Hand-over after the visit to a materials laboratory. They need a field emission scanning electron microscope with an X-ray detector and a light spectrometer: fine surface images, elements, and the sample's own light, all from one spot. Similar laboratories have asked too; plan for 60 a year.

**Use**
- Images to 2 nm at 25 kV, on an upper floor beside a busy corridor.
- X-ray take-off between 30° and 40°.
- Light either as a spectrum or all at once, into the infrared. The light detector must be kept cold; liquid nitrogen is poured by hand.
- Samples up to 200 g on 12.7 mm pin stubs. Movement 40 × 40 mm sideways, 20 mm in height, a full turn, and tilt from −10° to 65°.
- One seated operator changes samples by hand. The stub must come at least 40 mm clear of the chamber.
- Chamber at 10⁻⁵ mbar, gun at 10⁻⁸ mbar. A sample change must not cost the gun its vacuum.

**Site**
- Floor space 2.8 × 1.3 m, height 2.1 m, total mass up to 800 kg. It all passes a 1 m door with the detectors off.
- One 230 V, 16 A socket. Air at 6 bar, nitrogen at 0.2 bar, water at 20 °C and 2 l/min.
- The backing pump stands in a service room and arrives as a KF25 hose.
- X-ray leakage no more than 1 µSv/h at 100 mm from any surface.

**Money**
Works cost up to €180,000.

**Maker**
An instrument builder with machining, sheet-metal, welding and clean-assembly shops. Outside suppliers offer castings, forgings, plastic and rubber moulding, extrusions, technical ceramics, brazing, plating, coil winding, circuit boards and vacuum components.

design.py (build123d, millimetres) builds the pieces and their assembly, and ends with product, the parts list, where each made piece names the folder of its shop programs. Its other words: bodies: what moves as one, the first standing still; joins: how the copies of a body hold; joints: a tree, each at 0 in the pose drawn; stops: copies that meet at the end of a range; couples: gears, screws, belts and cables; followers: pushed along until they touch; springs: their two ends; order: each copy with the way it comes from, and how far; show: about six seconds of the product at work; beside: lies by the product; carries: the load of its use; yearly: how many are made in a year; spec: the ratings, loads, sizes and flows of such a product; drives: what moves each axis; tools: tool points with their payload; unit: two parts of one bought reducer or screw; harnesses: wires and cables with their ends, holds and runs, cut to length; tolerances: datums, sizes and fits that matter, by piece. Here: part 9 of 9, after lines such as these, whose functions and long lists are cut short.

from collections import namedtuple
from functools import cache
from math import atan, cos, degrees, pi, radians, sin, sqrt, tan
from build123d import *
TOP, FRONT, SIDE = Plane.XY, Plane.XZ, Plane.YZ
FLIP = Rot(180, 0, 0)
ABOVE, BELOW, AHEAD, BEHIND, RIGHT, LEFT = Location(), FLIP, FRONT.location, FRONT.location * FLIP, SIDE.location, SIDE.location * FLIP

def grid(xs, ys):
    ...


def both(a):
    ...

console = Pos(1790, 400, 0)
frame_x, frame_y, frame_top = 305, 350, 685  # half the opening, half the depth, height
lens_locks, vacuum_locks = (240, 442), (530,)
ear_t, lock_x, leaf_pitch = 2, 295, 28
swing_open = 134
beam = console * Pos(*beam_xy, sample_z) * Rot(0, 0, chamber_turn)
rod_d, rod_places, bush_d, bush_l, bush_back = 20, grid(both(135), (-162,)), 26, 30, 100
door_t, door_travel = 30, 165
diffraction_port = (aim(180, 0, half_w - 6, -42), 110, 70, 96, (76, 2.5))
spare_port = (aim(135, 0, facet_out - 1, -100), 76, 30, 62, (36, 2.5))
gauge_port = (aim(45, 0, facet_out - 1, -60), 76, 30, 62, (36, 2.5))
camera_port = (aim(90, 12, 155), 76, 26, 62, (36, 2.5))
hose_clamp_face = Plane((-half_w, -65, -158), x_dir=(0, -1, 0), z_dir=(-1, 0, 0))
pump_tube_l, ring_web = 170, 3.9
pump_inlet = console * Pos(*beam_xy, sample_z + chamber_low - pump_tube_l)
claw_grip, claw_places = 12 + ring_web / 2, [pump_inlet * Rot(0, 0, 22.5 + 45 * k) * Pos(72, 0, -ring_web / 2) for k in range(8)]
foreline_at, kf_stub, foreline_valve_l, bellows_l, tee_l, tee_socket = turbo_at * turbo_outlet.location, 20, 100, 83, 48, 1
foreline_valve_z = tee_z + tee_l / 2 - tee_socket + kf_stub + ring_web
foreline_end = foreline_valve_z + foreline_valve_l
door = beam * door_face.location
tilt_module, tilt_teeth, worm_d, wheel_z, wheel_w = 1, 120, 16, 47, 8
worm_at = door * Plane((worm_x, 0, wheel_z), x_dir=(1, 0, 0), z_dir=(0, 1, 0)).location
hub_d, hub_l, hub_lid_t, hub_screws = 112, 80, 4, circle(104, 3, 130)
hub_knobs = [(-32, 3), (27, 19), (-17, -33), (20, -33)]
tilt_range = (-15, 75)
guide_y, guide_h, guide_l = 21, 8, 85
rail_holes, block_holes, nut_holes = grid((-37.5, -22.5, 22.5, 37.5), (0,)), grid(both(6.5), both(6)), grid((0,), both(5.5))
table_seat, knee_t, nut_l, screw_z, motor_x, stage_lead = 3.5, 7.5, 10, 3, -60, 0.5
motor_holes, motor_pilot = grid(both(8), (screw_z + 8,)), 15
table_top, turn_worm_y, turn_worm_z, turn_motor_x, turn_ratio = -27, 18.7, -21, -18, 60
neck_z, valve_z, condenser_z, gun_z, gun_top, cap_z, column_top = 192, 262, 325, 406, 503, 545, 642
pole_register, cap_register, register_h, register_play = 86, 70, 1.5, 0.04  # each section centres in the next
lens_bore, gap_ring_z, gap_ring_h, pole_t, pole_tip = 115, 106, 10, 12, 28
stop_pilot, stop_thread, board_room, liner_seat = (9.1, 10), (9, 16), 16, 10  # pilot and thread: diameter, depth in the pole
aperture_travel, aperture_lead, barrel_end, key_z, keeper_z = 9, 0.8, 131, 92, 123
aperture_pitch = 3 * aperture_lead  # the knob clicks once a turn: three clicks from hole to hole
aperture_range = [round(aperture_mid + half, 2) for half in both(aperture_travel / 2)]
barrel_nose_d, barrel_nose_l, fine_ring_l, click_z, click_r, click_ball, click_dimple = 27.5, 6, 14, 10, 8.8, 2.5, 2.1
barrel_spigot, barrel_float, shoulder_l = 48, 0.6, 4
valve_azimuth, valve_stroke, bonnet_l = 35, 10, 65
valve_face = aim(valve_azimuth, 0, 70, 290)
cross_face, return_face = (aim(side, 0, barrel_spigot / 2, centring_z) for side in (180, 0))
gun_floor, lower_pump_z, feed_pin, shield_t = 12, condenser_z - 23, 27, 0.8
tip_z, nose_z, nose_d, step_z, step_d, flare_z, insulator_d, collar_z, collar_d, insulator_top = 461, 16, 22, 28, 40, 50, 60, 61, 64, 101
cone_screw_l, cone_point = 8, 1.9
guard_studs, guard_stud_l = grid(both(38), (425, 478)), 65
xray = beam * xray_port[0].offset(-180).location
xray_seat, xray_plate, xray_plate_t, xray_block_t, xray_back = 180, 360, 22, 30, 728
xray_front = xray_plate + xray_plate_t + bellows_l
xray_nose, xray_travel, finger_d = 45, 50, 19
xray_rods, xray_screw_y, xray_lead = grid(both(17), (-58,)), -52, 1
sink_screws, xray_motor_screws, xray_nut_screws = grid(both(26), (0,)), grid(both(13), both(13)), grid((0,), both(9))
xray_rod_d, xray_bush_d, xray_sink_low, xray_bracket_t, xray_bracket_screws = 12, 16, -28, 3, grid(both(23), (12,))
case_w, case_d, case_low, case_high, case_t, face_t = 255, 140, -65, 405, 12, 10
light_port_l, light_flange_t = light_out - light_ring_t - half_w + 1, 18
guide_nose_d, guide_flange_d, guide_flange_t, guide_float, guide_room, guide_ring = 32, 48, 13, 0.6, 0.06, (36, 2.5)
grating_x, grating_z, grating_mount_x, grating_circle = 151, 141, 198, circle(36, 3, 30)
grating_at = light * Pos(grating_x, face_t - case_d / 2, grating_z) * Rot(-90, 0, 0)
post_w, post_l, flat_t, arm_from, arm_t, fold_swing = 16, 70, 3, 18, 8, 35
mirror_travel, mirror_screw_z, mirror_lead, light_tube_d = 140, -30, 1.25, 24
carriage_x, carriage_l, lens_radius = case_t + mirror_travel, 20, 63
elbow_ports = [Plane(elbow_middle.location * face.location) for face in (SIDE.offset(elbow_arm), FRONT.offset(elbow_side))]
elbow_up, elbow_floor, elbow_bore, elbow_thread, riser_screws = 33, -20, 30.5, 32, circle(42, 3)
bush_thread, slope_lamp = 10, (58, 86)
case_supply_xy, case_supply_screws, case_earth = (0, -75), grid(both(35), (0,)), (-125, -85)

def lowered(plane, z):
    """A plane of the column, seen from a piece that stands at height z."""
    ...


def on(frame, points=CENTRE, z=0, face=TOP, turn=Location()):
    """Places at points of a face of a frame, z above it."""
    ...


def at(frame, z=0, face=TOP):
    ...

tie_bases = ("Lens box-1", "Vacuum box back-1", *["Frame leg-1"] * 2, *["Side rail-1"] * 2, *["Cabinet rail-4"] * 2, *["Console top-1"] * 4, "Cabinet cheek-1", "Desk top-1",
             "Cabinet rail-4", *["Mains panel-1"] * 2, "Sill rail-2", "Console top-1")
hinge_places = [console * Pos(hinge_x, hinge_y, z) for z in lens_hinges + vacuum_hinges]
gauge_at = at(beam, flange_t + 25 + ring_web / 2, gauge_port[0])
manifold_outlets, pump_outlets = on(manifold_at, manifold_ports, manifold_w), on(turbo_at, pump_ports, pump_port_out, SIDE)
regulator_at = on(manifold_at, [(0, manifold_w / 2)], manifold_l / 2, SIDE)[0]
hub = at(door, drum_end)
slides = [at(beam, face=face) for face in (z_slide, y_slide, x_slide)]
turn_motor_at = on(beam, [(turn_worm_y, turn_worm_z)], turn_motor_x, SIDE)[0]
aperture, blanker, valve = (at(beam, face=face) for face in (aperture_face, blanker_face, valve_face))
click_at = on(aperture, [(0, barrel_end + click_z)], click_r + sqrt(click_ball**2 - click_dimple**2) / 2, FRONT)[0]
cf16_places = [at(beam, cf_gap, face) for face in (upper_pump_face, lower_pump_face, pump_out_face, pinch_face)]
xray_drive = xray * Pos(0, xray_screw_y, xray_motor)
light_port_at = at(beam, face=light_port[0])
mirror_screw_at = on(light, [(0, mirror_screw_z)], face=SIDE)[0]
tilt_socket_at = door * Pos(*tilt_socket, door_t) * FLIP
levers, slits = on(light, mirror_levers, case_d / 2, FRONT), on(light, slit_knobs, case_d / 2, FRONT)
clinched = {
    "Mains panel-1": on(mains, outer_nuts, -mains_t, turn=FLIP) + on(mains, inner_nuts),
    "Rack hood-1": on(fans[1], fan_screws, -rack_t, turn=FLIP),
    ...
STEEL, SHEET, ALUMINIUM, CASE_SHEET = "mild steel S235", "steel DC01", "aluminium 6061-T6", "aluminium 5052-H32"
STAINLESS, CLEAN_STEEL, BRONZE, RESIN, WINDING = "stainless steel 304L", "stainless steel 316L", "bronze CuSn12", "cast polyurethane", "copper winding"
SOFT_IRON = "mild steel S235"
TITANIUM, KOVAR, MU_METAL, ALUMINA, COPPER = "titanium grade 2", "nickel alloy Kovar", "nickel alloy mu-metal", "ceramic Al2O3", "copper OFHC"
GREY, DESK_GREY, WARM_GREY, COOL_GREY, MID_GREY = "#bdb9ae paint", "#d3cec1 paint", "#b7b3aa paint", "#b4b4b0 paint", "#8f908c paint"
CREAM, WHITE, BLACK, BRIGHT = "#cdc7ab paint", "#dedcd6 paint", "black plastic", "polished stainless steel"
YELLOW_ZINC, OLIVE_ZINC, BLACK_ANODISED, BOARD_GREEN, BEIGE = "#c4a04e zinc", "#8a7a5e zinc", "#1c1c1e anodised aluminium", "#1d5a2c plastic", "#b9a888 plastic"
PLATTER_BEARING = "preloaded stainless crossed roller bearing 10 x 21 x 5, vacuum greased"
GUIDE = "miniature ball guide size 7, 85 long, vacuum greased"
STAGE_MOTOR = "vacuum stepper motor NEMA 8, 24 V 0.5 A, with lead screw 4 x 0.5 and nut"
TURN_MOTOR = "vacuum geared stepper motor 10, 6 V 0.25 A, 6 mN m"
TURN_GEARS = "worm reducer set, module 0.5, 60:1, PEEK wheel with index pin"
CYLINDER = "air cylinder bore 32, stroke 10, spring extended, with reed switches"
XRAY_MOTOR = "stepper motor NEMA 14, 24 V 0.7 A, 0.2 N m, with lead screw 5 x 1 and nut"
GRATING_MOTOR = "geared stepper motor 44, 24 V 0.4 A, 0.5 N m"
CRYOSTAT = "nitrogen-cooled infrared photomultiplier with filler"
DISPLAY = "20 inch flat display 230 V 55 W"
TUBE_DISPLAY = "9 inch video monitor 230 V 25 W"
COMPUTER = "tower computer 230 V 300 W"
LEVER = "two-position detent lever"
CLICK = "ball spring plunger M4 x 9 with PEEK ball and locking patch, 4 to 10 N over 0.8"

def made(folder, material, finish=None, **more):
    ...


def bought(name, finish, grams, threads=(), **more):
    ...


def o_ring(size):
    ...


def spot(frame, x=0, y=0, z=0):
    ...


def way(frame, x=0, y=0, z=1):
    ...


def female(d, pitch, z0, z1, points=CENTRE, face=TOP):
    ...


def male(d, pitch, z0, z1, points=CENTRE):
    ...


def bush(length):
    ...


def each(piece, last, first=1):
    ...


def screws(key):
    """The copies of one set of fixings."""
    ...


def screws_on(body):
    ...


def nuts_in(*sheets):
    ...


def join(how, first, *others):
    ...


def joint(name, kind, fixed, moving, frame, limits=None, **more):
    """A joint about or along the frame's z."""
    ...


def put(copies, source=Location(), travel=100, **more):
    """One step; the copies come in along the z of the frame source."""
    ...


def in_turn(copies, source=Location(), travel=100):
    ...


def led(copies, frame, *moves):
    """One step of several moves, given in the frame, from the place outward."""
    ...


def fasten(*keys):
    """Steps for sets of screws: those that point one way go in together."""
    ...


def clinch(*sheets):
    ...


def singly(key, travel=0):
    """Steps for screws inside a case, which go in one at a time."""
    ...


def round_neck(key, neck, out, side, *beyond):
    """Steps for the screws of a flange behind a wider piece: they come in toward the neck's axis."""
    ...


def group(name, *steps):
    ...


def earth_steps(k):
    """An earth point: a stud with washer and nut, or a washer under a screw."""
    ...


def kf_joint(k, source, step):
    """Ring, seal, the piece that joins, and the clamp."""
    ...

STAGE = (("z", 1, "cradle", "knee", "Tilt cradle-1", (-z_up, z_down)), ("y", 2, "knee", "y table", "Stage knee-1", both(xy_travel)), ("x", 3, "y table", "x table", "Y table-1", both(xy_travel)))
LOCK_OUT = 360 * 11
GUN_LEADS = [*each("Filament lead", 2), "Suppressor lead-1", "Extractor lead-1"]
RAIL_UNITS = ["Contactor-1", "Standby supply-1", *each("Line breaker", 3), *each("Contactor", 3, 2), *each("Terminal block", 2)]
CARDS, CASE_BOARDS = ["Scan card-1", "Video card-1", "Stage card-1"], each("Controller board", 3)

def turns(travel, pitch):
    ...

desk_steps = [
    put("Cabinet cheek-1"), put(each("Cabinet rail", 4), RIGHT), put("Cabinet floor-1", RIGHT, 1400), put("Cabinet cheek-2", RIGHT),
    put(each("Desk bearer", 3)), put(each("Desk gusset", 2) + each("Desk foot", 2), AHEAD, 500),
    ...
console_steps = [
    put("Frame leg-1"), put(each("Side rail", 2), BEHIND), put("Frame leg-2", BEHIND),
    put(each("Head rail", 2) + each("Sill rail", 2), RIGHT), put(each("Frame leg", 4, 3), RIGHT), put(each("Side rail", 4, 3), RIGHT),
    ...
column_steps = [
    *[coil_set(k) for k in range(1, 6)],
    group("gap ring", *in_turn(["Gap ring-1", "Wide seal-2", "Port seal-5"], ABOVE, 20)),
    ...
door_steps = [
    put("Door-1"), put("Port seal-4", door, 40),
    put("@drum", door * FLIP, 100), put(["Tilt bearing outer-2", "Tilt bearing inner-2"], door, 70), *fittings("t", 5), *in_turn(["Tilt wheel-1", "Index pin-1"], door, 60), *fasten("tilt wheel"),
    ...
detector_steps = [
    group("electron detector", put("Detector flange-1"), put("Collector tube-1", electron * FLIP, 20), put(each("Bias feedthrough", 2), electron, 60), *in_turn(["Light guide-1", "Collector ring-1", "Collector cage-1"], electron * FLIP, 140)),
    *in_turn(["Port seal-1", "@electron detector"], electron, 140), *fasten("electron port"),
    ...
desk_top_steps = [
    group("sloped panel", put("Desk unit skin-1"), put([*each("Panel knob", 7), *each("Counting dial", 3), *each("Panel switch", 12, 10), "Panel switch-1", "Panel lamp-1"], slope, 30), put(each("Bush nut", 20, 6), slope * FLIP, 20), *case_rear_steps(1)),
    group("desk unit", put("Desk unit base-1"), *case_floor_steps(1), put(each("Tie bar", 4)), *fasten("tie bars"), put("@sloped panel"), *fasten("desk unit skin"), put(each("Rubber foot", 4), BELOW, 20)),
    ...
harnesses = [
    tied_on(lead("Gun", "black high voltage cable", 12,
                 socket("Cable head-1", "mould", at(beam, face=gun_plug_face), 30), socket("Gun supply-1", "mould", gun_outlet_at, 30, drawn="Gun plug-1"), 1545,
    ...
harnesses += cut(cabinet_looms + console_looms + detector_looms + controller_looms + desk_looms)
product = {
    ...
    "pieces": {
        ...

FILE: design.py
        "Guide rail": bought(GUIDE, "stainless steel", 18),
        "Guide block": bought(GUIDE, "stainless steel", 15, female(2, 0.4, guide_h - 3, guide_h, block_holes)),
        "Stage motor": bought(STAGE_MOTOR, "stainless steel", 60, female(2, 0.4, motor_x - 5, motor_x, motor_holes, SIDE)),
        "Stage screw": bought(STAGE_MOTOR, "stainless steel", 10),
        "Stage nut": bought(STAGE_MOTOR, "bronze", 10, female(2, 0.4, guide_h - 4, guide_h, nut_holes)),
        "Home sensor": bought("flat inductive home sensor for vacuum, with leads, 5 V", "stainless steel", 2),
        "Wire clamp": made("wire_clamp", "PEEK", BEIGE),
        "Platter sleeve": made("platter_sleeve", "PEEK", BEIGE),
        "Wiper post": made("wiper_post", "PEEK", BEIGE, threads=male(3, 0.5, -6, -1)),
        "Wiper": made("wiper", "beryllium copper", "gold", flexible=True),
        "Platter bearing outer": bought(PLATTER_BEARING, "stainless steel", 5),
        "Platter bearing inner": bought(PLATTER_BEARING, "stainless steel", 4),
        "Stage platter": made("stage_platter", "stainless steel 316", threads=female(5, 0.8, -8.5, 0)),
        "Turn wheel": bought(TURN_GEARS, BEIGE, 6),
        "Turn worm": bought(TURN_GEARS, "stainless steel", 3),
        "Turn motor": bought(TURN_MOTOR, "stainless steel", 14, male(8, 0.5, 0, 4)),
        "Turn motor shaft": bought(TURN_MOTOR, "steel", 1),
        "Stub holder": made("stub_holder", ALUMINIUM, threads=male(5, 0.8, -7, -1.5)),
        "Pin stub": bought("specimen pin stub 12.7", "aluminium", 1),
        "Objective yoke": made("objective_yoke", SOFT_IRON, WARM_GREY),
        "Objective seal": o_ring("135x3"),
        "Objective pole": made("objective_pole", SOFT_IRON, "nickel", threads=female(stop_thread[0], 1, *[pole_tip - neck_z + depth for _, depth in (stop_pilot, stop_thread)])),
        "Objective coil": made("objective_coil", WINDING, "copper"),
        "Gap ring": made("gap_ring", BRONZE),
        "Small seal": o_ring("7.5x1.5"),
        "Coil board": made("coil_board", "FR4", BOARD_GREEN),
        "Scan former": made("scan_former", "PEEK", BEIGE),
        "Scan coil": made("scan_coil", WINDING, "copper"),
        "Lower liner": made("lower_liner", CLEAN_STEEL),
        "Ferrite sleeve": made("ferrite_sleeve", "ceramic ferrite NiZn", "#2e2e30 plastic"),
        "Aperture holder": made("aperture_holder", CLEAN_STEEL, threads=male(stop_thread[0], 1, stop_pilot[1], stop_thread[1] - 1)),
        "Aperture block": made("aperture_block", CLEAN_STEEL),
        "Head housing": made("head_housing", ALUMINIUM, WARM_GREY, threads=female(6, 0.5, 1, 15, face=cross_face)),
        "Stem seal": o_ring("9.5x2"),
        "Aperture barrel": made("aperture_barrel", ALUMINIUM, WARM_GREY),
        "Aperture rod": made("aperture_rod", TITANIUM, threads=female(5, aperture_lead, 82, 108)),
        "Aperture strip": bought("molybdenum aperture strip, holes of 30, 40, 50 and 100 microns", "chrome", 0.13),
        "Aperture knob": made("aperture_knob", "stainless steel 303", "chrome", threads=male(5, aperture_lead, -41, -17)),
        "Fine ring": made("fine_ring", "stainless steel 303", "chrome"),
        "Ball plunger": bought(CLICK, "stainless steel", 0.6, male(4, 0.7, -0.45, 8.4)),
        "Plunger ball": bought(CLICK, "stainless steel", 0.06),
        "Blanker barrel": made("blanker_barrel", ALUMINIUM),
        "Blanker stem": made("blanker_stem", TITANIUM),
        "Blanker insulator": made("blanker_insulator", ALUMINA, "white plastic"),
        "Blanker electrode": made("blanker_electrode", "molybdenum"),
        "Valve block": made("valve_block", CLEAN_STEEL, BRIGHT, threads=female(20, 1.5, -14, 0, face=lowered(valve_face, valve_z))),
        "Valve bonnet": made("valve_bonnet", STAINLESS, threads=male(20, 1.5, -12, -3)),
        "Gate stem seal": o_ring("11.5x2"),
        "Valve gate": made("valve_gate", TITANIUM),
        "Gate seal": o_ring("3.8x1.5"),
        "Valve cylinder": bought(CYLINDER, WARM_GREY, 420, male(16, 1.5, -12, 0)),
        "Valve piston": bought(CYLINDER, "steel", 22, male(6, 1, -22, -12)),
        "Bypass tube": made("bypass_tube", STAINLESS, BRIGHT),
        "Bypass elbow": made("bypass_elbow", STAINLESS),
        "Lower ion pump": bought("annular ion pump element 2 l/s, 5 kV", "stainless steel", 350),
        "Pump shield": made("pump_shield", MU_METAL),
        "Pump lead": made("pump_lead", COPPER, "copper"),
        "Condenser yoke": made("condenser_yoke", SOFT_IRON, "chrome"),
        "Condenser coil": made("condenser_coil", WINDING, "copper"),
        "Thick washer": made("thick_washer", BRONZE),
        "Condenser pole": made("condenser_pole", SOFT_IRON, "nickel"),
        "Pumping aperture": bought("molybdenum aperture disc 7 x 0.2, hole 0.4", "chrome", 0.08),
        "Condenser cap": made("condenser_cap", SOFT_IRON, "steel"),
        "Metal seal": bought("silver-plated metal C-ring 81 x 2.4, outside pressure", "silver", 3),
        "Upper liner": made("upper_liner", CLEAN_STEEL),
        "Gun chamber": made("gun_chamber", CLEAN_STEEL, BRIGHT, threads=female(12, 1, register_h + 0.5, gun_floor)),
        "Upper ion pump": bought("annular ion pump element 10 l/s, 5 kV", "stainless steel", 1100),
        "Anode": made("anode", TITANIUM, threads=male(12, 1, -10, -2)),
        "Heater jacket": made("heater_jacket", "stainless steel 304", BRIGHT),
        "Gun shield": made("gun_shield", MU_METAL),
        "Bake band": bought("flexible silicone heating mat 230 V 300 W with thermal fuse 216 C", "#a8482c rubber", 45, material="silicone"),
        "Bake thermostat": bought("disc thermostat 150 C, 230 V 10 A, with M4 stud", BLACK, 8, male(4, 0.7, -4, 0)),
        "Earth washer": {"bought": "ISO7089 M4"},
        "Earth nut": {"bought": "ISO4032 M4"},
        "Cap switch": bought("plunger interlock switch with lead, 24 V, to 200 C", BLACK, 6),
        "Gun sleeve": made("gun_sleeve", KOVAR),
        "Gun pin": made("gun_pin", "molybdenum"),
        "Contact socket": bought("spring contact socket for 1.5 pins", "gold", 0.2, material="beryllium copper"),
        "Suppressor ring": made("suppressor_ring", KOVAR, threads=female(16, 1, -6, 0)),
        "Extractor ring": made("extractor_ring", KOVAR, threads=female(32, 1, -6, 0)),
        "Filament lead": made("filament_lead", COPPER, "copper"),
        "Suppressor lead": made("suppressor_lead", COPPER, "copper"),
        "Extractor lead": made("extractor_lead", COPPER, "copper"),
        "Cap potting": made("cap_potting", "silicone LSR", "#b8442e rubber"),
        "Cap pad": made("cap_pad", "foam", "black rubber"),
        "Gun gasket": bought("CF100 copper gasket", "copper", 58),
        "Gun flange": made("gun_flange", CLEAN_STEEL, BRIGHT),
        "Gun insulator": made("gun_insulator", ALUMINA, "white plastic"),
        "Emitter": bought("Schottky emitter on ceramic base, 2.4 A", "white plastic", 4, material="nickel alloy Kovar"),
        "Suppressor": made("suppressor", "molybdenum", threads=male(16, 1, 8.8, nose_z - 0.5)),
        "Extractor": made("extractor", TITANIUM, threads=male(32, 1, step_z - 4.5, step_z - 0.5)),
        "Gun cap": made("gun_cap", "stainless steel 304", BRIGHT),
        "Cable head": bought("high voltage cable head 30 kV for potting, with four crimp barrels", "nickel", 120, male(20, 1.5, -19, 0)),
        "Gun plug": bought("high voltage plug 30 kV with rubber cone, four poles and interlock pin", "nickel", 160),
        "Small gasket": bought("CF16 copper gasket", "copper", 3),
        "Pump feedthrough": bought("high voltage feedthrough 7 kV on CF16", "stainless steel", 70),
        "Ion pump plug": bought("angled ion pump plug 7 kV with clamp", "aluminium", 90),
        "Pump-out blank": made("pump_out_blank", CLEAN_STEEL),
        "Pinch-off tube": bought("copper pinch-off tube 12.7 on CF16", "stainless steel", 50),
        "Heater socket": bought("flanged bake heater socket 3-pole 230 V", "#8f2a1e plastic", 25),
        "Round socket": bought("push-pull panel socket", "nickel", 14, male(12, 1, -6, 0)),
        "Guard stud": bought("hexagon stud spacer M4, 65 long", "stainless steel", 18, male(4, 0.7, -4.5, 0) + female(4, 0.7, guard_stud_l - 10, guard_stud_l)),
        "Connector guard": made("connector_guard", "aluminium 5052-H32", WARM_GREY),
        "Detector flange": made("detector_flange", BRONZE),
        "Light guide": bought("quartz light guide 16 x 133 with scintillator", "clear", 55, material="glass"),
        "Collector tube": made("collector_tube", BRONZE),
        "Collector ring": made("collector_ring", "PEEK", BEIGE),
        "Collector cage": made("collector_cage", CLEAN_STEEL),
        "Detector housing": made("detector_housing", ALUMINIUM, WARM_GREY),
        "Photomultiplier": bought("photomultiplier module 26 x 110 with leads and its own 1 kV converter, 15 V", "black paint", 110),
        "Preamplifier case": made("preamplifier_case", ALUMINIUM, WARM_GREY),
        "Bias feedthrough": bought("ceramic vacuum feedthrough pin 4 x 68 with silicone boot, 12 kV", "white plastic", 3, material=ALUMINA),
        "Bias module": bought("potted high voltage module with leads, 15 V to 10 kV and 250 V, 1 W", BLACK, 45),
        "Preamplifier board": made("preamplifier_board", "FR4", BOARD_GREEN),
        "X-ray port tube": made("xray_port_tube", ALUMINIUM, BRIGHT),
        "X-ray slide plate": made("xray_slide_plate", STAINLESS, threads=female(xray_rod_d, 1, 4, xray_plate_t, xray_rods)),
        "X-ray rod": made("xray_rod", "stainless steel 303", "chrome", threads=male(xray_rod_d, 1, -14.5, -2)),
        "X-ray bridge": made("xray_bridge", ALUMINIUM),
        "Bellows": made("bellows", CLEAN_STEEL),
        "X-ray front block": made("xray_front_block", STAINLESS),
        "X-ray bush": made("xray_bush", BRONZE),
        "X-ray finger": made("xray_finger", STAINLESS),
        "X-ray sensor": bought("silicon drift sensor with cooler, window and collimator", "stainless steel", 20, material="stainless steel 304"),
        "Cold rod": made("cold_rod", COPPER, "copper"),
        "X-ray heat sink": made("xray_heat_sink", ALUMINIUM, BLACK_ANODISED),
        "X-ray board": made("xray_board", "FR4", BOARD_GREEN),
        "X-ray motor bracket": made("xray_motor_bracket", "stainless steel 304"),
        "X-ray motor": bought(XRAY_MOTOR, "black paint", 230, female(3, 0.5, 0, 4.5, xray_motor_screws)),
        "X-ray screw": bought(XRAY_MOTOR, "stainless steel", 15),
        "X-ray nut": bought(XRAY_MOTOR, "bronze", 15),
        "X-ray shell": made("xray_shell", "aluminium 6063-T6", WHITE),
        "X-ray end cap": made("xray_end_cap", ALUMINIUM, WHITE),
        "Pump socket": bought("SHV bulkhead adapter, jack to jack, 5 kV", "nickel", 22, male(12, 1, -8, 0)),
        "Interlock socket": bought("M8 panel socket, 4-pole", "nickel", 12, bush(10)),
        "Stage socket": bought("circular panel socket M23, 26-pole", "nickel", 45, male(20, 1, -8, 0)),
        "Air union": bought("push-in bulkhead union for 4 hose", "nickel", 14, bush(14)),
        "Light port tube": made("light_port_tube", ALUMINIUM, BRIGHT),
        "Mirror guide": made("mirror_guide", BRONZE),
        "Light spacer": made("light_spacer", "acetal (POM)", BLACK),
        "Near wall": made("near_wall", ALUMINIUM, COOL_GREY),
        "Far wall": made("far_wall", ALUMINIUM, COOL_GREY),
        "Case deck": made("case_deck", ALUMINIUM, COOL_GREY),
        "Lower face": made("lower_face", ALUMINIUM, COOL_GREY),
        "Middle face": made("middle_face", ALUMINIUM, COOL_GREY),
        "Upper face": made("upper_face", ALUMINIUM, COOL_GREY),
        "Case back": made("case_back", ALUMINIUM, COOL_GREY),
        "Collector mirror": made("collector_mirror", ALUMINIUM, "polished aluminium"),
        "Light tube": made("light_tube", STAINLESS, BRIGHT),
        "Tube window": bought("plano-convex quartz lens 18 x 4, f 138", "clear", 2, material="glass"),
        "Mirror carriage": made("mirror_carriage", BRONZE, threads=female(8, mirror_lead, 0, carriage_l, [(0, mirror_screw_z)], SIDE)),
        "Mirror screw": made("mirror_screw", "stainless steel 303", threads=male(8, mirror_lead, case_t, carriage_x + carriage_l)),
        "Mirror knob": bought("collet knob 26 for a 6 shaft, with clamp", BLACK, 12),
        "Focus mirror": bought("concave mirror 70, f 300, in a mount that tilts both ways", "chrome", 160, male(6, 1, 0, 7)),
        "Grating bracket": made("grating_bracket", ALUMINIUM, BLACK_ANODISED),
        "Grating motor": bought(GRATING_MOTOR, "black paint", 220, female(3, 0.5, 0, 7, grating_circle)),
        "Grating shaft": bought(GRATING_MOTOR, "steel", 4),
        "Grating holder": made("grating_holder", ALUMINIUM, BLACK_ANODISED),
        "Grating": bought("plane grating 44 x 44, 1200 lines a mm", "chrome", 28, material="glass"),
        "Slit micrometer": bought("slit micrometer head 48", "aluminium", 140, bush(face_t + 6)),
        "Slit": bought("adjustable optical slit, 0 to 3 wide, 14 long", "black paint", 50, female(bush_thread, 0.75, -face_t - 8, -face_t)),
        "Mirror lever": bought(LEVER, "#4a4a4a paint", 14),
        "Lever bush": bought(LEVER, "#4a4a4a paint", 8, bush(face_t + 6)),
        "Fold arm": made("fold_arm", ALUMINIUM, BLACK_ANODISED),
        "Exit arm": made("exit_arm", ALUMINIUM, BLACK_ANODISED),
        "Mirror post": bought("front-surface mirror 22 x 34 on a square post, M4", "chrome", 55, female(4, 0.7, 0, 12)),
        "Wavelength counter": bought("up and down pulse counter 5 V with prescaler, reset input and preset knob", "#4a4a4a paint", 45, bush(face_t)),
        "Detector elbow": made("detector_elbow", "aluminium A356", COOL_GREY, threads=[t for port in elbow_ports for t in female(elbow_thread, 1.5, -12, 0, face=port)]),
        "Cryostat tube": made("cryostat_tube", ALUMINIUM, COOL_GREY),
        "Elbow cap": made("elbow_cap", ALUMINIUM, threads=male(elbow_thread, 1.5, -10, -3)),
        "Elbow mirror": bought("rod mirror 25, 45 degrees, M4", "chrome", 25, female(4, 0.7, elbow_floor, elbow_floor + 10)),
        "Cryostat": bought(CRYOSTAT, "#17386b paint", 2600, male(60, 1.5, -14, 0)),
        "Filler vessel": bought(CRYOSTAT, "#3a3138 paint", 300),
        "Cryostat wrap": bought(CRYOSTAT, "#c9a36b plastic", 120),
        "Funnel": bought("polypropylene funnel 114", "#d9d6dc plastic", 40),
        "Lab jack": bought("scissor lab jack 170 x 130", "black paint", 2800),
        "Packing block": made("packing_block", "stainless steel 304"),
        "Desk unit base": made("desk_unit_base", CASE_SHEET, CREAM),
        "Desk unit skin": made("desk_unit_skin", CASE_SHEET, CREAM),
        "Tie bar": made("tie_bar", ALUMINIUM),
        "Amplifier chassis": made("amplifier_chassis", CASE_SHEET, CREAM),
        "Amplifier hood": made("amplifier_hood", CASE_SHEET, CREAM),
        "Amplifier fascia": made("amplifier_fascia", CASE_SHEET, "#8e8a80 paint"),
        "Camera unit chassis": made("camera_unit_chassis", CASE_SHEET, CREAM),
        "Camera unit hood": made("camera_unit_hood", CASE_SHEET, CREAM),
        "Rubber foot": {"bought": "FOOT 16x8"},
        "Panel knob": bought("knob potentiometer 10k", "#2c2a28 plastic", 8, bush(14)),
        "Counting dial": bought("ten-turn potentiometer with counting dial", "#77746c paint", 35, bush(14)),
        "Panel switch": bought("rocker switch, black", BLACK, 6, bush(16)),
        "Bar meter": bought("bar graph meter 20 x 54", BLACK, 15, bush(14)),
        "Panel lamp": bought("LED indicator 15 V with leads", "#2f9a3c plastic", 4, bush(14)),
        "Case inlet": bought("snap-in mains inlet C14 with switch and fuse 1 A", BLACK, 25),
        "Case supply": bought("cased power supply 230 V to plus and minus 15 V, 15 W", BLACK, 190, female(3, 0.5, 0, 7, case_supply_screws)),
        "Controller board": made("controller_board", "FR4", BOARD_GREEN),
        "Scan interface": bought("desktop support computer 230 V 120 W", "#161616 plastic", 6500),
        "Display": bought(DISPLAY, "#a9adb3 plastic", 1500),
        "Display stand": bought(DISPLAY, "#121315 plastic", 7500),
        "Knob panel": bought("USB knob panel", "#d2cdbf plastic", 1300),
        "Small knob": bought("push-on knob 21", BLACK, 8),
        "Large knob": bought("push-on knob 48", BLACK, 30),
        "Keyboard": bought("USB keyboard", "#1d1d20 plastic", 850),
        "Mouse pad": bought("mouse pad 295 x 228", "#dcd5c6 plastic", 150),
        "Mouse": bought("USB mouse", "#dcdcd6 plastic", 95),
        "Chamber display": bought(TUBE_DISPLAY, "#1a1a19 paint", 5500),
        "Pulse processor": bought("X-ray pulse processor 230 V 40 W", "#b5b09a paint", 3000),
        "Tube supply": bought("photomultiplier supply 2 kV, 230 V 30 W", CREAM, 3500),
        "Computer": bought(COMPUTER, "#1b1b1c paint", 11000),
        "Computer bezel": bought(COMPUTER, "#b9bbbd plastic", 200),
        "Button screw M3x6": {"bought": "ISO7380 M3x6"},
        "Button screw M4x8": {"bought": "ISO7380 M4x8"},
        "Cap screw M2x3": {"bought": "ISO4762 M2x3", "finish": "stainless steel"},
        "Cap screw M2x6": {"bought": "ISO4762 M2x6", "finish": "stainless steel"},
        "Cap screw M2x10": {"bought": "ISO4762 M2x10", "finish": "stainless steel"},
        "Cap screw M3x8": {"bought": "ISO4762 M3x8", "finish": "stainless steel"},
        "Cap screw M3x12": {"bought": "ISO4762 M3x12"},
        "Cap screw M4x12": {"bought": "ISO4762 M4x12", "finish": "stainless steel"},
        "Cap screw M4x16": {"bought": "ISO4762 M4x16"},
        "Cap screw M4x30": {"bought": "ISO4762 M4x30"},
        "Cap screw M4x40": {"bought": "ISO4762 M4x40"},
        "Cap screw M5x10": {"bought": "ISO4762 M5x10"},
        "Cap screw M6x25": {"bought": "ISO4762 M6x25"},
        "Cap screw M6x110": {"bought": "ISO4762 M6x110", "finish": "stainless steel"},
        "Cap screw M8x30": {"bought": "ISO4762 M8x30"},
        "Cap screw M10x85": {"bought": "ISO4762 M10x85"},
        "Spring plunger M10x23": bought("spring plunger M10 x 23 with locking patch, 65 to 110 N over 2", "stainless steel", 9, male(10, 1.5, 1, 24)),
        "Fine screw M6x20": bought("fine adjusting screw M6 x 0.5 x 20 with knurled knob and hexagon socket", "stainless steel", 14, male(6, 0.5, 0, 20)),
        "Shoulder screw 4x4": bought("shoulder screw ISO 7379 4 x 4, M3", "stainless steel", 1.5, male(3, 0.5, -shoulder_l - 7, -shoulder_l)),
        "Cone screw M5x8": bought("cone point set screw ISO 4027 M5x8", "stainless steel", 0.9, male(5, 0.8, cone_point - cone_screw_l, 0)),
        "Vented screw M3x8": bought("vented stainless socket head screw M3 x 8", "stainless steel", 0.8, male(3, 0.5, -8, 0)),
        "Hexagon bolt M8x35": {"bought": "ISO4017 M8x35"},
        "Set screw M3x5": {"bought": "ISO4026 M3x5", "finish": "stainless steel"},
        "Dog screw M4x12": bought("dog point screw ISO 4028 M4x12 with locking patch", "stainless steel", 1, male(4, 0.7, -10, 0)),
        "Tapping screw 2.9x9.5": {"bought": "TAPPING 2.9x9.5"},
        "Tapping screw 4.2x32": {"bought": "TAPPING 4.2x32"},
    },
    "bodies": {
        "frame": [],
        "lens box": [*each("Box leaf", 2), "Lens box-1", "Lens box back-1", "Lens hinge ear-1", "Lens lock ear-1", *each("Long spacer", 5), "Earth bar-1", *each("Power plug", 2), *each("Signal hood", 2),
                     *each("Weld bush", 10), "Lens board-1", "Lens heat sink-1", *each("Power amplifier", 7), "Tie mount-1", "Earth washer-9", *nuts_in("Lens box-1", "Lens hinge ear-1"), *screws_on("lens box")],
        "vacuum box": [*each("Box leaf", 4, 3), "Vacuum box-1", "Vacuum box back-1", "Vacuum hinge ear-1", "Vacuum lock ear-1", *each("Short spacer", 4), *each("Board spacer", 4), "Vacuum board-1", "Power plug-3", "Signal hood-3", "Tie mount-2", *nuts_in("Vacuum hinge ear-1"), *screws_on("vacuum box")],
        **{f"lock screw {k}": screws(f"lock {k}") for k in (1, 2, 3)},
        "door": ["Door-1", *each("Door rod", 2), *each("Thick washer", 2), *each("Handle post", 2), "Door handle-1", "Current flange-1", "Nose seal-1", "Stem seal-3", "Coaxial socket-1", *each("Tilt bearing outer", 2), "Port seal-4", *each("Worm block", 2), *each("Worm bearing outer", 2), "Tilt motor bracket-1", "Tilt motor-1", "Tilt cover-1", "Round socket-12", "Home sensor-5", *screws_on("door")],
        "cradle": [*each("Tilt bearing inner", 2), "Tilt drum-1", "Stage feedthrough-1", "Tilt wheel-1", "Stage hub-1", "Hub lid-1", "Conduit fitting-1", *each("Encoder", 4), "Tilt cradle-1", "Wire guide-1", *each("Guide rail", 2), "Stage motor-1", "Home sensor-1", "Index pin-1", *each("Board stud", 3), "Hub board-1", *screws_on("cradle")],
        "worm": ["Tilt worm-1", *each("Worm bearing inner", 2), "Worm coupling-1", "Tilt motor shaft-1", *screws_on("worm")],
        "knob 1": ["Encoder knob-1"],
        "knob 2": ["Encoder knob-2"],
        "knob 3": ["Encoder knob-3"],
        "knob 4": ["Encoder knob-4"],
        "knee": ["Stage knee-1", *each("Guide rail", 4, 3), *each("Guide block", 2), "Stage motor-2", "Stage nut-1", "Home sensor-2", "Wire clamp-1", *screws_on("knee")],
        "y table": ["Y table-1", *each("Guide rail", 6, 5), *each("Guide block", 4, 3), "Stage motor-3", "Stage nut-2", "Home sensor-3", "Wire clamp-2", *screws_on("y table")],
        "x table": ["X table-1", *each("Guide block", 6, 5), "Stage nut-3", "Platter bearing outer-1", "Turn motor-1", "Home sensor-4", "Wire clamp-3", "Platter sleeve-1", "Wiper post-1", "Wiper-1", *screws_on("x table")],
        "z screw": ["Stage screw-1"],
        "y screw": ["Stage screw-2"],
        "x screw": ["Stage screw-3"],
        "platter": ["Platter bearing inner-1", "Stage platter-1", "Turn wheel-1", "Stub holder-1", "Pin stub-1", *screws_on("platter")],
        "turn worm": ["Turn worm-1", "Turn motor shaft-1"],
        "aperture rod": ["Aperture rod-1", "Aperture strip-1", *screws_on("aperture rod")],
        "aperture knob": ["Aperture knob-1"],
        "fine ring": ["Fine ring-1", "Ball plunger-1"],
        "click ball": ["Plunger ball-1"],
        "gate": ["Valve gate-1", "Gate seal-1", "Valve piston-1"],
        "x-ray head": ["X-ray front block-1", *each("X-ray bush", 2), "X-ray finger-1", "X-ray sensor-1", "Cold rod-1", "X-ray heat sink-1", "X-ray motor bracket-1", "X-ray motor-1", "X-ray shell-1", "X-ray end cap-1", "Round socket-4", "X-ray board-1", *screws_on("x-ray head")],
        "x-ray screw": ["X-ray screw-1"],
        "mirror": ["Collector mirror-1", "Light tube-1", "Tube window-1", "Mirror carriage-1", *screws_on("mirror")],
        "mirror screw": ["Mirror screw-1", "Mirror knob-1"],
        "grating": ["Grating shaft-1", "Grating holder-1", "Grating-1", *screws_on("grating")],
        "fold mirror": ["Mirror lever-1", "Fold arm-1", "Mirror post-1", *screws_on("fold mirror")],
        "exit mirror": ["Mirror lever-2", "Exit arm-1", "Mirror post-3", *screws_on("exit mirror")],
    },
    "joins": [
        # Desk frame: MIG welded
        *[j for k in (1, 2) for j in join("weld", f"Cabinet cheek-{k}", *each("Cabinet rail", 4), f"Desk bearer-{2 * k - 1}", f"Desk gusset-{k}", f"Desk foot-{k}", f"Glide block-{k + 2}", f"Glide block-{k + 4}")],
        *[j for k in (1, 2) for j in join("weld", f"Desk foot-{k}", f"Glide block-{k}") + join("weld", f"Desk bearer-{2 * k - 1}", f"Desk gusset-{k}")],
        *join("weld", "Desk bearer-2", "Cabinet rail-2", "Cabinet rail-4"), *join("weld", "Cabinet floor-1", "Cabinet rail-1", "Cabinet rail-3"),
        *join("rests", "Button pod-1", "Pod lid-1"),
        # Mains panel and card rack
        *join("snap", "Mains panel-1", "Mains inlet-1", "Main switch-1", "Bake outlet-1"), *join("press", "Mains panel-1", *each("Standoff", 4)), *join("clamp", "Mounting rail-1", *RAIL_UNITS),
        *[j for k in range(4) for j in join("press", f"Rack rail-{k + 1}", *each("Card guide", k % 2 * 3 + 3, k % 2 * 3 + 1))],
        *join("solder", "Backplane-1", *each("Card socket", 3)), *[j for k, card in enumerate(CARDS, 1) for j in join("solder", card, f"Card plug-{k}")],
        *[j for sheet in clinched for j in join("press", sheet, *nuts_in(sheet))],
        # Console frame: MIG welded
        *[j for k in range(4) for j in join("weld", f"Frame leg-{k + 1}", f"Leg plate-{k + 1}", f"Head rail-{k % 2 + 1}", f"Sill rail-{k % 2 + 1}", *each("Side rail", k // 2 * 2 + 2, k // 2 * 2 + 1), f"Frame gusset-{k % 2 * 2 + k // 2 + 1}")],
        *[j for k in (1, 2) for j in join("weld", f"Head rail-{k}", f"Isolator hanger-{k}", *each("Frame gusset", 2 * k, 2 * k - 1))],
        *join("weld", "Frame leg-1", "Hinge strip-1"), *join("weld", "Frame leg-3", "Lock strip-1"), *join("weld", "Head rail-2", "Socket plate-1"), *join("weld", "Sill rail-2", "Service plate-1"),
        *join("weld", "Sill rail-2", "Foreline post-1"),
        *[j for copy in each("Isolator", 4) for j in join("rests", copy, "Platform-1")],
        *join("glue", "Side cover-1", "Cover strip-1"), *join("glue", "Side cover-2", "Cover strip-2"),
        # Swing boxes: spot and stud welded
        *join("weld", "Lens box-1", "Lens hinge ear-1", "Lens lock ear-1"), *join("weld", "Vacuum box-1", "Vacuum hinge ear-1", "Vacuum lock ear-1"),
        *join("weld", "Lens box-1", *each("Weld bush", 10)), *join("solder", "Lens board-1", *each("Power amplifier", 7)),
        *[j for k, base in enumerate(tie_bases, 1) for j in join("glue", base, f"Tie mount-{k}")],
        # Vacuum lines: TIG welded
        *join("weld", "Pump tube-1", "Pump flange-1", "Inlet flange-1"), *join("weld", "Bypass tube-1", "Bypass elbow-1"),
        *join("weld", "Bellows-1", "Foreline flange-1", "Foreline tee-1"), *join("weld", "Foreline tee-1", *each("Foreline flange", 3, 2)),
        *[j for k, flanges in enumerate((("Turbo pump-1", "Foreline flange-1"), ("Gauge flange-1", "Vacuum gauge-1"), ("Foreline valve-1", "Foreline flange-2"), ("Foreline flange-3", "Pirani gauge-1")), 1)
          for flange in flanges for j in join("clamp", flange, *each("Clamp half", 2 * k, 2 * k - 1))],
        # Door and stage
        *join("press", "Chamber-1", *each("Door bush", 4)), *join("snap", "Chamber-1", "Door seal-1"),
        *join("press", "Door-1", *each("Tilt bearing outer", 2)), *join("press", "Tilt drum-1", *each("Tilt bearing inner", 2)), *join("weld", "Tilt drum-1", "Stage feedthrough-1"),
        *[j for k in (1, 2) for j in join("press", f"Worm block-{k}", f"Worm bearing outer-{k}")], *join("press", "Tilt worm-1", *each("Worm bearing inner", 2)),
        *join("glue", "Tilt cradle-1", "Wire guide-1"), *join("glue", "Platter sleeve-1", "X table-1", "Platter bearing outer-1"),  # vacuum epoxy
        *join("press", "Tilt wheel-1", "Index pin-1"), *join("press", "Stage platter-1", "Platter bearing inner-1", "Turn wheel-1"), *join("press", "Turn motor shaft-1", "Turn worm-1"),
        # Column: coils are varnished in
        *join("glue", "Objective pole-1", "Objective coil-1", "Ferrite sleeve-1", "Scan former-1", "Coil board-1"), *join("glue", "Condenser yoke-1", *each("Condenser coil", 2), "Scan former-5"),
        *[j for k in range(1, 6) for j in join("glue", f"Scan former-{k}", *each("Scan coil", 4 * k, 4 * k - 3), *each("Scan former", min(k + 1, 4), k + 1))],
        *join("weld", "Upper liner-1", *each("Condenser cap", 2)), *join("braze", "Lower liner-1", "Aperture block-1"), *join("braze", "Aperture holder-1", "Pumping aperture-2"), *join("braze", "Blanker insulator-1", "Blanker stem-1", "Blanker electrode-1"),
        *join("braze", "Gun insulator-1", "Gun sleeve-1", "Suppressor ring-1", "Extractor ring-1", *each("Gun pin", 4)), *join("weld", "Gun flange-1", "Gun sleeve-1"),
        *[j for k, wire in enumerate(GUN_LEADS, 3) for j in join("crimp", wire, f"Contact socket-{k}", "Cable head-1") + join("overmould", wire, "Cap potting-1")],
        *[j for k, seat in enumerate(("Valve block", "Chamber", "Objective yoke", "Objective pole", "Aperture block"), 2) for j in join("press", f"{seat}-1", f"Index pin-{k}")],
        *join("glue", "Gun cap-1", "Cap pad-1", "Cap potting-1"), *join("overmould", "Cable head-1", "Cap potting-1"), *join("glue", "Gun chamber-1", "Bake band-1"),
        *[j for k in (1, 2) for j in join("clamp", f"Pump feedthrough-{k}", f"Ion pump plug-{k}")],
        # Detectors
        *join("glue", "Camera flange-1", "Camera window-1"), *join("press", "Detector flange-1", "Collector tube-1"), *join("glue", "Collector tube-1", "Collector ring-1"),
        *join("glue", "Detector flange-1", "Light guide-1", *each("Bias feedthrough", 2)), *join("glue", "Collector ring-1", "Collector cage-1"), *join("glue", "Detector housing-1", "Photomultiplier-1", "Bias module-1"),
        *join("weld", "X-ray finger-1", "X-ray sensor-1", "X-ray front block-1"), *join("glue", "X-ray sensor-1", "Cold rod-1"),
        *join("weld", "X-ray slide plate-1", "Bellows-2"), *join("press", "X-ray front block-1", *each("X-ray bush", 2)),
        *join("glue", "Light tube-1", "Collector mirror-1", "Tube window-1"), *join("clamp", "Mirror screw-1", "Mirror knob-1"), *join("glue", "Grating holder-1", "Grating-1"),
        *join("rests", "Filler vessel-1", "Funnel-1"), *join("rests", "Console top-1", "Lab jack-1", "Current amplifier-1"), *join("rests", "Lab jack-1", *each("Packing block", 2)),
        # What stands on the desk
        *[j for k, (floor, rear) in enumerate((("Desk unit base-1", "Desk unit skin-1"), ("Amplifier chassis-1",) * 2, ("Camera unit chassis-1",) * 2), 1)
          for j in join("press", floor, *each("Standoff", 6 * k + 4, 6 * k - 1)) + join("snap", rear, f"Case inlet-{k}")],
        *[j for k, (case, under) in enumerate((("Desk unit base-1", "Desk top-1"), ("Amplifier chassis-1", "Desk unit skin-1"), ("Camera unit chassis-1", "Amplifier hood-1")))
          for j in join("glue", case, *each("Rubber foot", 4 * k + 4, 4 * k + 1)) + join("rests", under, *each("Rubber foot", 4 * k + 4, 4 * k + 1))],
        *join("rests", "Desk top-1", "Scan interface-1", "Keyboard-1", "Mouse pad-1", "Chamber display-1", "Pulse processor-1", "Tube supply-1"),
        *join("press", "Knob panel-1", *each("Small knob", 8), "Large knob-1"),
        *join("rests", "Scan interface-1", "Display stand-1", "Knob panel-1"), *join("rests", "Mouse pad-1", "Mouse-1"), *join("rests", "Pulse processor-1", "Pulse processor-2"),
    ],

    "joints": [
        joint("door", "slide", "frame", "door", door * Pos(*rod_places[0]), (0, door_travel)),
        joint("tilt", "hinge", "door", "cradle", at(door, door_t / 2), tilt_range),
        joint("tilt worm", "hinge", "door", "worm", worm_at),
        *[j for name, k, bed, table, _, limits in STAGE for frame in on(slides[k - 1], [(0, screw_z)], face=SIDE)
          for j in (joint(f"{name} axis", "slide", bed, table, frame, limits), joint(f"{name} screw", "hinge", bed, f"{name} screw", at(frame, motor_x - 10)))],
        joint("rotation", "hinge", "x table", "platter", at(beam, table_top - 3), both(180)),
        joint("rotation worm", "hinge", "x table", "turn worm", turn_motor_at),
        *[joint(f"stage knob {k}", "hinge", "cradle", f"knob {k}", frame) for k, frame in enumerate(on(hub, hub_knobs, hub_l), 1)],
        joint("aperture knob", "hinge", "frame", "aperture knob", at(aperture, keeper_z), [turns(end, aperture_lead) for end in aperture_range]),
        joint("aperture", "slide", "frame", "aperture rod", aperture * FLIP, aperture_range),
        joint("aperture fine", "hinge", "frame", "fine ring", at(aperture, barrel_end + barrel_nose_l / 2), holds_by=["Nose seal-5", "Fine ring-1"]),
        joint("aperture click", "slide", "fine ring", "click ball", click_at, (0, 0.8)),
        joint("column valve", "slide", "frame", "gate", valve * FLIP, (0, valve_stroke)),
        joint("x-ray slide", "slide", "frame", "x-ray head", xray_drive, (0, xray_travel)),
        joint("x-ray screw", "hinge", "x-ray head", "x-ray screw", xray_drive),
        joint("mirror knob", "hinge", "frame", "mirror screw", at(mirror_screw_at, case_w), (0, turns(mirror_travel, mirror_lead))),
        joint("mirror", "slide", "frame", "mirror", light_port_at * FLIP, (0, mirror_travel)),
        joint("grating", "hinge", "frame", "grating", at(grating_at, 30), (0, 45)),
        joint("fold mirror", "hinge", "frame", "fold mirror", levers[0] * FLIP, (0, fold_swing), after={"mirror knob": turns(mirror_travel, mirror_lead)}, holds_by=["Lever bush-1", "Mirror lever-1"]),
        joint("exit mirror", "hinge", "frame", "exit mirror", levers[1], (0, fold_swing), holds_by=["Lever bush-2", "Mirror lever-2"]),
        *[joint(f"lock screw {k}", "screw", "frame", f"lock screw {k}", frame, (0, LOCK_OUT), pitch=0.8, comes_out=True)
          for k, frame in enumerate(on(console, grid((lock_x,), lens_locks + vacuum_locks), frame_y, FRONT), 1)],
        joint("vacuum box", "hinge", "frame", "vacuum box", hinge_places[2] * FLIP, (0, swing_open), after={"lock screw 3": LOCK_OUT}),
        joint("lens box", "hinge", "frame", "lens box", hinge_places[0] * FLIP, (0, swing_open), after={"lock screw 1": LOCK_OUT, "lock screw 2": LOCK_OUT, "lock screw 3": LOCK_OUT, "vacuum box": swing_open}),
    ],
    "stops": [
        {"joint": "door", "at": 0, "between": ["Door-1", "Chamber-1"]},
        {"joint": "door", "at": door_travel, "between": ["Thick washer-1", "Door bush-3"]},
        *[{"joint": f"{name} axis", "at": end, "between": [f"Stage nut-{k}", bed]} for name, k, _, _, bed, limits in STAGE for end in limits],
        *[{"joint": "aperture", "at": end, "between": ["Aperture rod-1", screws("aperture keys")[0]]} for end in aperture_range],
        {"joint": "column valve", "at": 0, "between": ["Valve gate-1", "Valve cylinder-1"]},
        {"joint": "column valve", "at": valve_stroke, "between": ["Valve gate-1", "Valve bonnet-1"]},
        {"joint": "x-ray slide", "at": 0, "between": ["X-ray bush-1", "X-ray rod-1"]},
        {"joint": "x-ray slide", "at": xray_travel, "between": ["X-ray front block-1", "X-ray bridge-1"]},
        {"joint": "mirror", "at": 0, "between": ["Mirror carriage-1", "Mirror screw-1"]},
        {"joint": "mirror", "at": mirror_travel, "between": ["Mirror carriage-1", "Near wall-1"]},
    ],
    "couples": [
        {"follows": "tilt worm", "drive": "tilt", "ratio": tilt_teeth, "between": ["Tilt worm-1", "Tilt wheel-1"]},
        *[{"follows": f"{name} screw", "drive": f"{name} axis", "ratio": -turns(1, stage_lead), "between": [f"Stage screw-{k}", f"Stage nut-{k}"], "unit": True} for name, k, *_ in STAGE],
        {"follows": "rotation worm", "drive": "rotation", "ratio": turn_ratio, "between": ["Turn worm-1", "Turn wheel-1"], "unit": True},
        {"follows": "x-ray screw", "drive": "x-ray slide", "ratio": turns(1, xray_lead), "between": ["X-ray screw-1", "X-ray nut-1"], "unit": True},
        {"follows": "aperture", "drive": "aperture knob", "ratio": aperture_lead / 360, "between": ["Aperture rod-1", "Aperture knob-1"]},
        {"follows": "mirror", "drive": "mirror knob", "ratio": mirror_lead / 360, "between": ["Mirror carriage-1", "Mirror screw-1"]},
    ],
    "followers": [{"joint": "aperture click", "between": ["Plunger ball-1", "Aperture knob-1"], "toward": -1}],
    "springs": [{"copy": "Bellows-2", "from": ["frame", spot(xray, z=xray_plate + xray_plate_t)], "to": ["x-ray head", spot(xray, z=xray_front)]}],
    # Worms and lead screws lock themselves; the ratings allow for an efficiency of about a third
    "drives": [
        {"joint": "tilt", "by": ["Tilt motor-1", "Tilt motor shaft-1"], "rated": 12, "peak": 18, "speed": 10},
        *[{"joint": f"{name} axis", "by": [f"Stage motor-{k}", f"Stage screw-{k}"], "rated": 45, "peak": 60, "speed": 3} for name, k, *_ in STAGE],
        {"joint": "rotation", "by": ["Turn motor-1", "Turn motor shaft-1"], "rated": 0.1, "peak": 0.15, "speed": 30},
        {"joint": "column valve", "by": ["Valve cylinder-1", "Valve piston-1"], "rated": 300, "peak": 400, "speed": 50},
        {"joint": "x-ray slide", "by": ["X-ray motor-1", "X-ray screw-1"], "rated": 320, "peak": 410, "speed": 5},
        {"joint": "grating", "by": ["Grating motor-1", "Grating shaft-1"], "rated": 0.5, "peak": 0.8, "speed": 10},
    ],
    "tools": [{"on": "Stub holder-1", "at": spot(beam), "payload_kg": 0.25}],
    "order": [
        group("desk", *desk_steps),
        *console_steps,
        *in_turn(["Chamber seat-1", "Chamber-1"]), *fasten("chamber"),
        put(each("Door bush", 2), door, 40), put(each("Door bush", 4, 3), door * FLIP), put("Door sensor-1", door, 40),
        group("pump tube", *in_turn(["Inlet flange-1", "Pump tube-1", "Pump flange-1", "Wide seal-1"])),
        put("@pump tube", BELOW, 180), *round_neck("pump flange", pump_inlet, 100, 30, [0, 0, -250]), *in_turn(["Inlet ring-1", "Inlet seal-1", "Turbo pump-1"], BELOW, 60),
        *[led(f"{claw} claw-{k}", place, (0, 0, lift), (40, 0, 0), (0, 0, -30)) for k, place in enumerate(claw_places, 1) for claw, lift in (("Tapped", 3), ("Plain", -3))], *singly("claws"),
        *in_turn(["Vent valve-1", each("Hose fitting", 10, 9)], RIGHT, 20),
        group("foreline", *in_turn(["Foreline flange-1", "Bellows-1", "Foreline tee-1", "Foreline flange-2"], BEHIND), put("Foreline flange-3"),
              *kf_joint(4, ABOVE, put("Pirani gauge-1", ABOVE, 30)), *kf_joint(3, BEHIND, put("Foreline valve-1", BEHIND, 40))),
        *kf_joint(1, BEHIND, led("@foreline", console, (0, 10, 0), (20, 0, 0), (0, 320, 0))), led(screws("foreline valve"), console, (-30, 0, 0), (0, 80, 0)),
        *[step for port, key, copies in (
            (diffraction_port, "diffraction port", ["Large port seal-1", "Diffraction blank-1"]), (spare_port, "spare port", ["Small port seal-1", "Spare blank-1"]),
            (gauge_port, "gauge port", ["Small port seal-2", "Gauge flange-1"]), (camera_port, "camera port", ["Small port seal-3", "Camera flange-1"]),
        ) for step in in_turn(copies, at(beam, face=port[0]), 50) + fasten(key)],
        *kf_joint(2, gauge_at, put("Vacuum gauge-1", gauge_at, 40)),
        *in_turn(["Camera window-1", "Chamber camera-1"], at(beam, face=camera_port[0]), 30),
        *column_steps,
        group("drum", put("Tilt drum-1"), put("Stage feedthrough-1", door, 30), put(["Tilt bearing outer-1", "Tilt bearing inner-1"], door, 90)),
        group("hub lid", put("Hub lid-1"), *[put([f"Encoder-{k}", f"Encoder knob-{k}"], door, 30) for k in range(1, 5)]),
        group("worm", put("Tilt worm-1"),
              *[step for k, end in ((1, worm_at), (2, worm_at * FLIP)) for step in in_turn([[f"Worm bearing outer-{k}", f"Worm bearing inner-{k}"], f"Worm block-{k}"], end, 40)], put("Worm coupling-1", worm_at, 30)),
        group("tilt motor", put("Tilt motor bracket-1"), put(["Tilt motor-1", "Tilt motor shaft-1"], worm_at, 180), *fasten("tilt motor"), put("Round socket-12", tilt_socket_at, 20)),
        group("door", *door_steps),
        *in_turn(["Door seal-1", "@door"], door, 400), put(each("Thick washer", 2), door * FLIP, 20), *fasten("rod stops"),
        put("Hose clamp-1", at(beam, face=hose_clamp_face), 40), *fasten("hose clamp"),
        *detector_steps,
        group("lens board", put("Lens heat sink-1"), put(each("Power amplifier", 7), BEHIND), *fasten("power packages"), put("Lens board-1", AHEAD)),
        group("lens box", put("Lens box-1"), put(["Lens hinge ear-1", "Lens lock ear-1"], AHEAD, 40), *clinch("Lens box-1", "Lens hinge ear-1"), *in_turn([each("Weld bush", 10), each("Long spacer", 5)], BEHIND), *fasten("lens posts"),
              put("@lens board", BEHIND), *fasten("lens board", "lens heat sink"),
              put(["Earth bar-1", *each("Power plug", 2), *each("Signal hood", 2), "Tie mount-1"], ABOVE, 30), *fasten("earth bar"), *earth_steps(8), put("Lens box back-1", BEHIND, 20), *fasten("lens back"),
              *[put([f"Frame leaf-{k}", f"Box leaf-{k}"], AHEAD, 20) for k in (1, 2)], *fasten("lens leaves")),
        group("vacuum back", put("Vacuum box back-1"), put(["Power plug-3", "Signal hood-3", "Tie mount-2"], BEHIND, 20)),
        group("vacuum box", put("Vacuum box-1"), put(["Vacuum hinge ear-1", "Vacuum lock ear-1"], AHEAD, 40), *clinch("Vacuum hinge ear-1"), put(each("Short spacer", 4) + each("Board spacer", 4), BEHIND), *fasten("vacuum posts", "board posts"),
              put("Vacuum board-1", BEHIND, 50), *fasten("vacuum board"), put("@vacuum back", BEHIND, 20), *fasten("vacuum back"),
              *[put([f"Frame leaf-{k}", f"Box leaf-{k}"], AHEAD, 20) for k in (3, 4)], *fasten("vacuum leaves")),
        put("@lens box", AHEAD, 150), *fasten("lens hinges"), put("@vacuum box", AHEAD, 150), *fasten("vacuum hinges"), *fasten("lock 1", "lock 2", "lock 3"),
        put("Side cover-1", LEFT), put("Side cover-2", RIGHT), *fasten("side covers"), put(each("Cover strip", 2), AHEAD),
        put("@desk", LEFT, 300),
        *desk_top_steps,
        put("Rear cover-1", BEHIND), *fasten("rear cover"), put("Cabinet back-1", BEHIND), *fasten("cabinet back"), put("Gun plug-1", BEHIND, 200), *singly("gun plug", 80),
    ],
    "harnesses": harnesses,
    "show": [
        {"move": {"column valve": valve_stroke, "x-ray slide": xray_travel}, "seconds": 0.6},
        {"move": {"door": door_travel}, "seconds": 1},
        {"move": {"x axis": 20, "y axis": 20, "z axis": 15, "rotation": 180}, "seconds": 1},
        {"move": {"tilt": 60}, "seconds": 1},
        {"move": {"x axis": 0, "y axis": 0, "z axis": 0, "tilt": 0}, "seconds": 0.8},
        {"move": {"door": 0}, "seconds": 1},
        {"move": {"column valve": 0, "x-ray slide": 0, "aperture knob": turns(aperture_pitch, aperture_lead), "mirror knob": turns(mirror_travel, mirror_lead), "grating": 30}, "seconds": 1},
    ],
    "carries": [{"on": ["Desk top-1"], "newtons": 750}],
    "beside": ["Computer-1", "Computer bezel-1"],
    "tolerances": {  # the guide's flange slides between the floor of its recess and the spacer
        "Mirror guide": {"datums": [[0, guide_flange_d / 2 - 1, light_port_l - guide_flange_t]], "features": [{"at": [0, guide_flange_d / 2 - 1, light_port_l - guide_room], "place": 0.03}]},
        "Light port tube": {"datums": [[0, guide_flange_d, light_port_l]], "features": [{"at": [0, guide_flange_d / 2 - 1, light_port_l - guide_flange_t], "place": 0.015}]},
    },
    "spec": {
        "grams": 720000,  # estimated, with the desk equipment and without the backing pump
        "volts": 230,
        "watts": 3000,
        "size": [2461, 1125, 1844],
        "bar": 6,
        "range_c": [17, 23],
        "vacuum": ["Chamber-1", "Door-1", "Pump tube-1", "Aperture block-1", "Valve block-1", "Gun chamber-1"],
        "mbar": 5e-6,
        "bake_c": 150,
        "hot": {"Bake band-1": 180},
        "flows": [
            {"of": "vacuum", "bar": 1, "in": spot(beam, z=-110), "out": spot(foreline_at, z=foreline_end - 5), "bore": 20},
            {"of": "vacuum", "bar": 1, "in": spot(beam, z=lower_pump_z + 8), "out": spot(beam, z=valve_z + 10), "open": {"column valve": 0}, "shut": {"column valve": valve_stroke}, "bore": 2},
            {"of": "water", "bar": 2, "in": spot(pump_outlets[2], z=12), "out": spot(pump_outlets[1], z=12), "bore": 3},
            {"of": "air", "bar": 6, "in": spot(regulator_at, 20, 0, 21), "out": spot(manifold_outlets[1], z=12), "bore": 3},
        ],
        "mates": [
            ["Inlet flange-1", "ISO-K100 flange", spot(pump_inlet), way(BELOW)],
            ["Foreline flange-2", "KF25 flange", spot(foreline_at, z=foreline_valve_z - ring_web), way(foreline_at)],
            ["Foreline valve-1", "KF25 flange", spot(foreline_at, z=foreline_end), way(foreline_at)],
            ["Gauge flange-1", "KF25 flange", spot(gauge_at, z=-ring_web / 2), way(gauge_at)],
            ["Gun chamber-1", "CF100 flange", spot(beam, z=gun_top), way(ABOVE)],
            ["Pump-out blank-1", "CF16 flange", spot(cf16_places[2]), way(cf16_places[2] * FLIP)],
        ],
    },
}
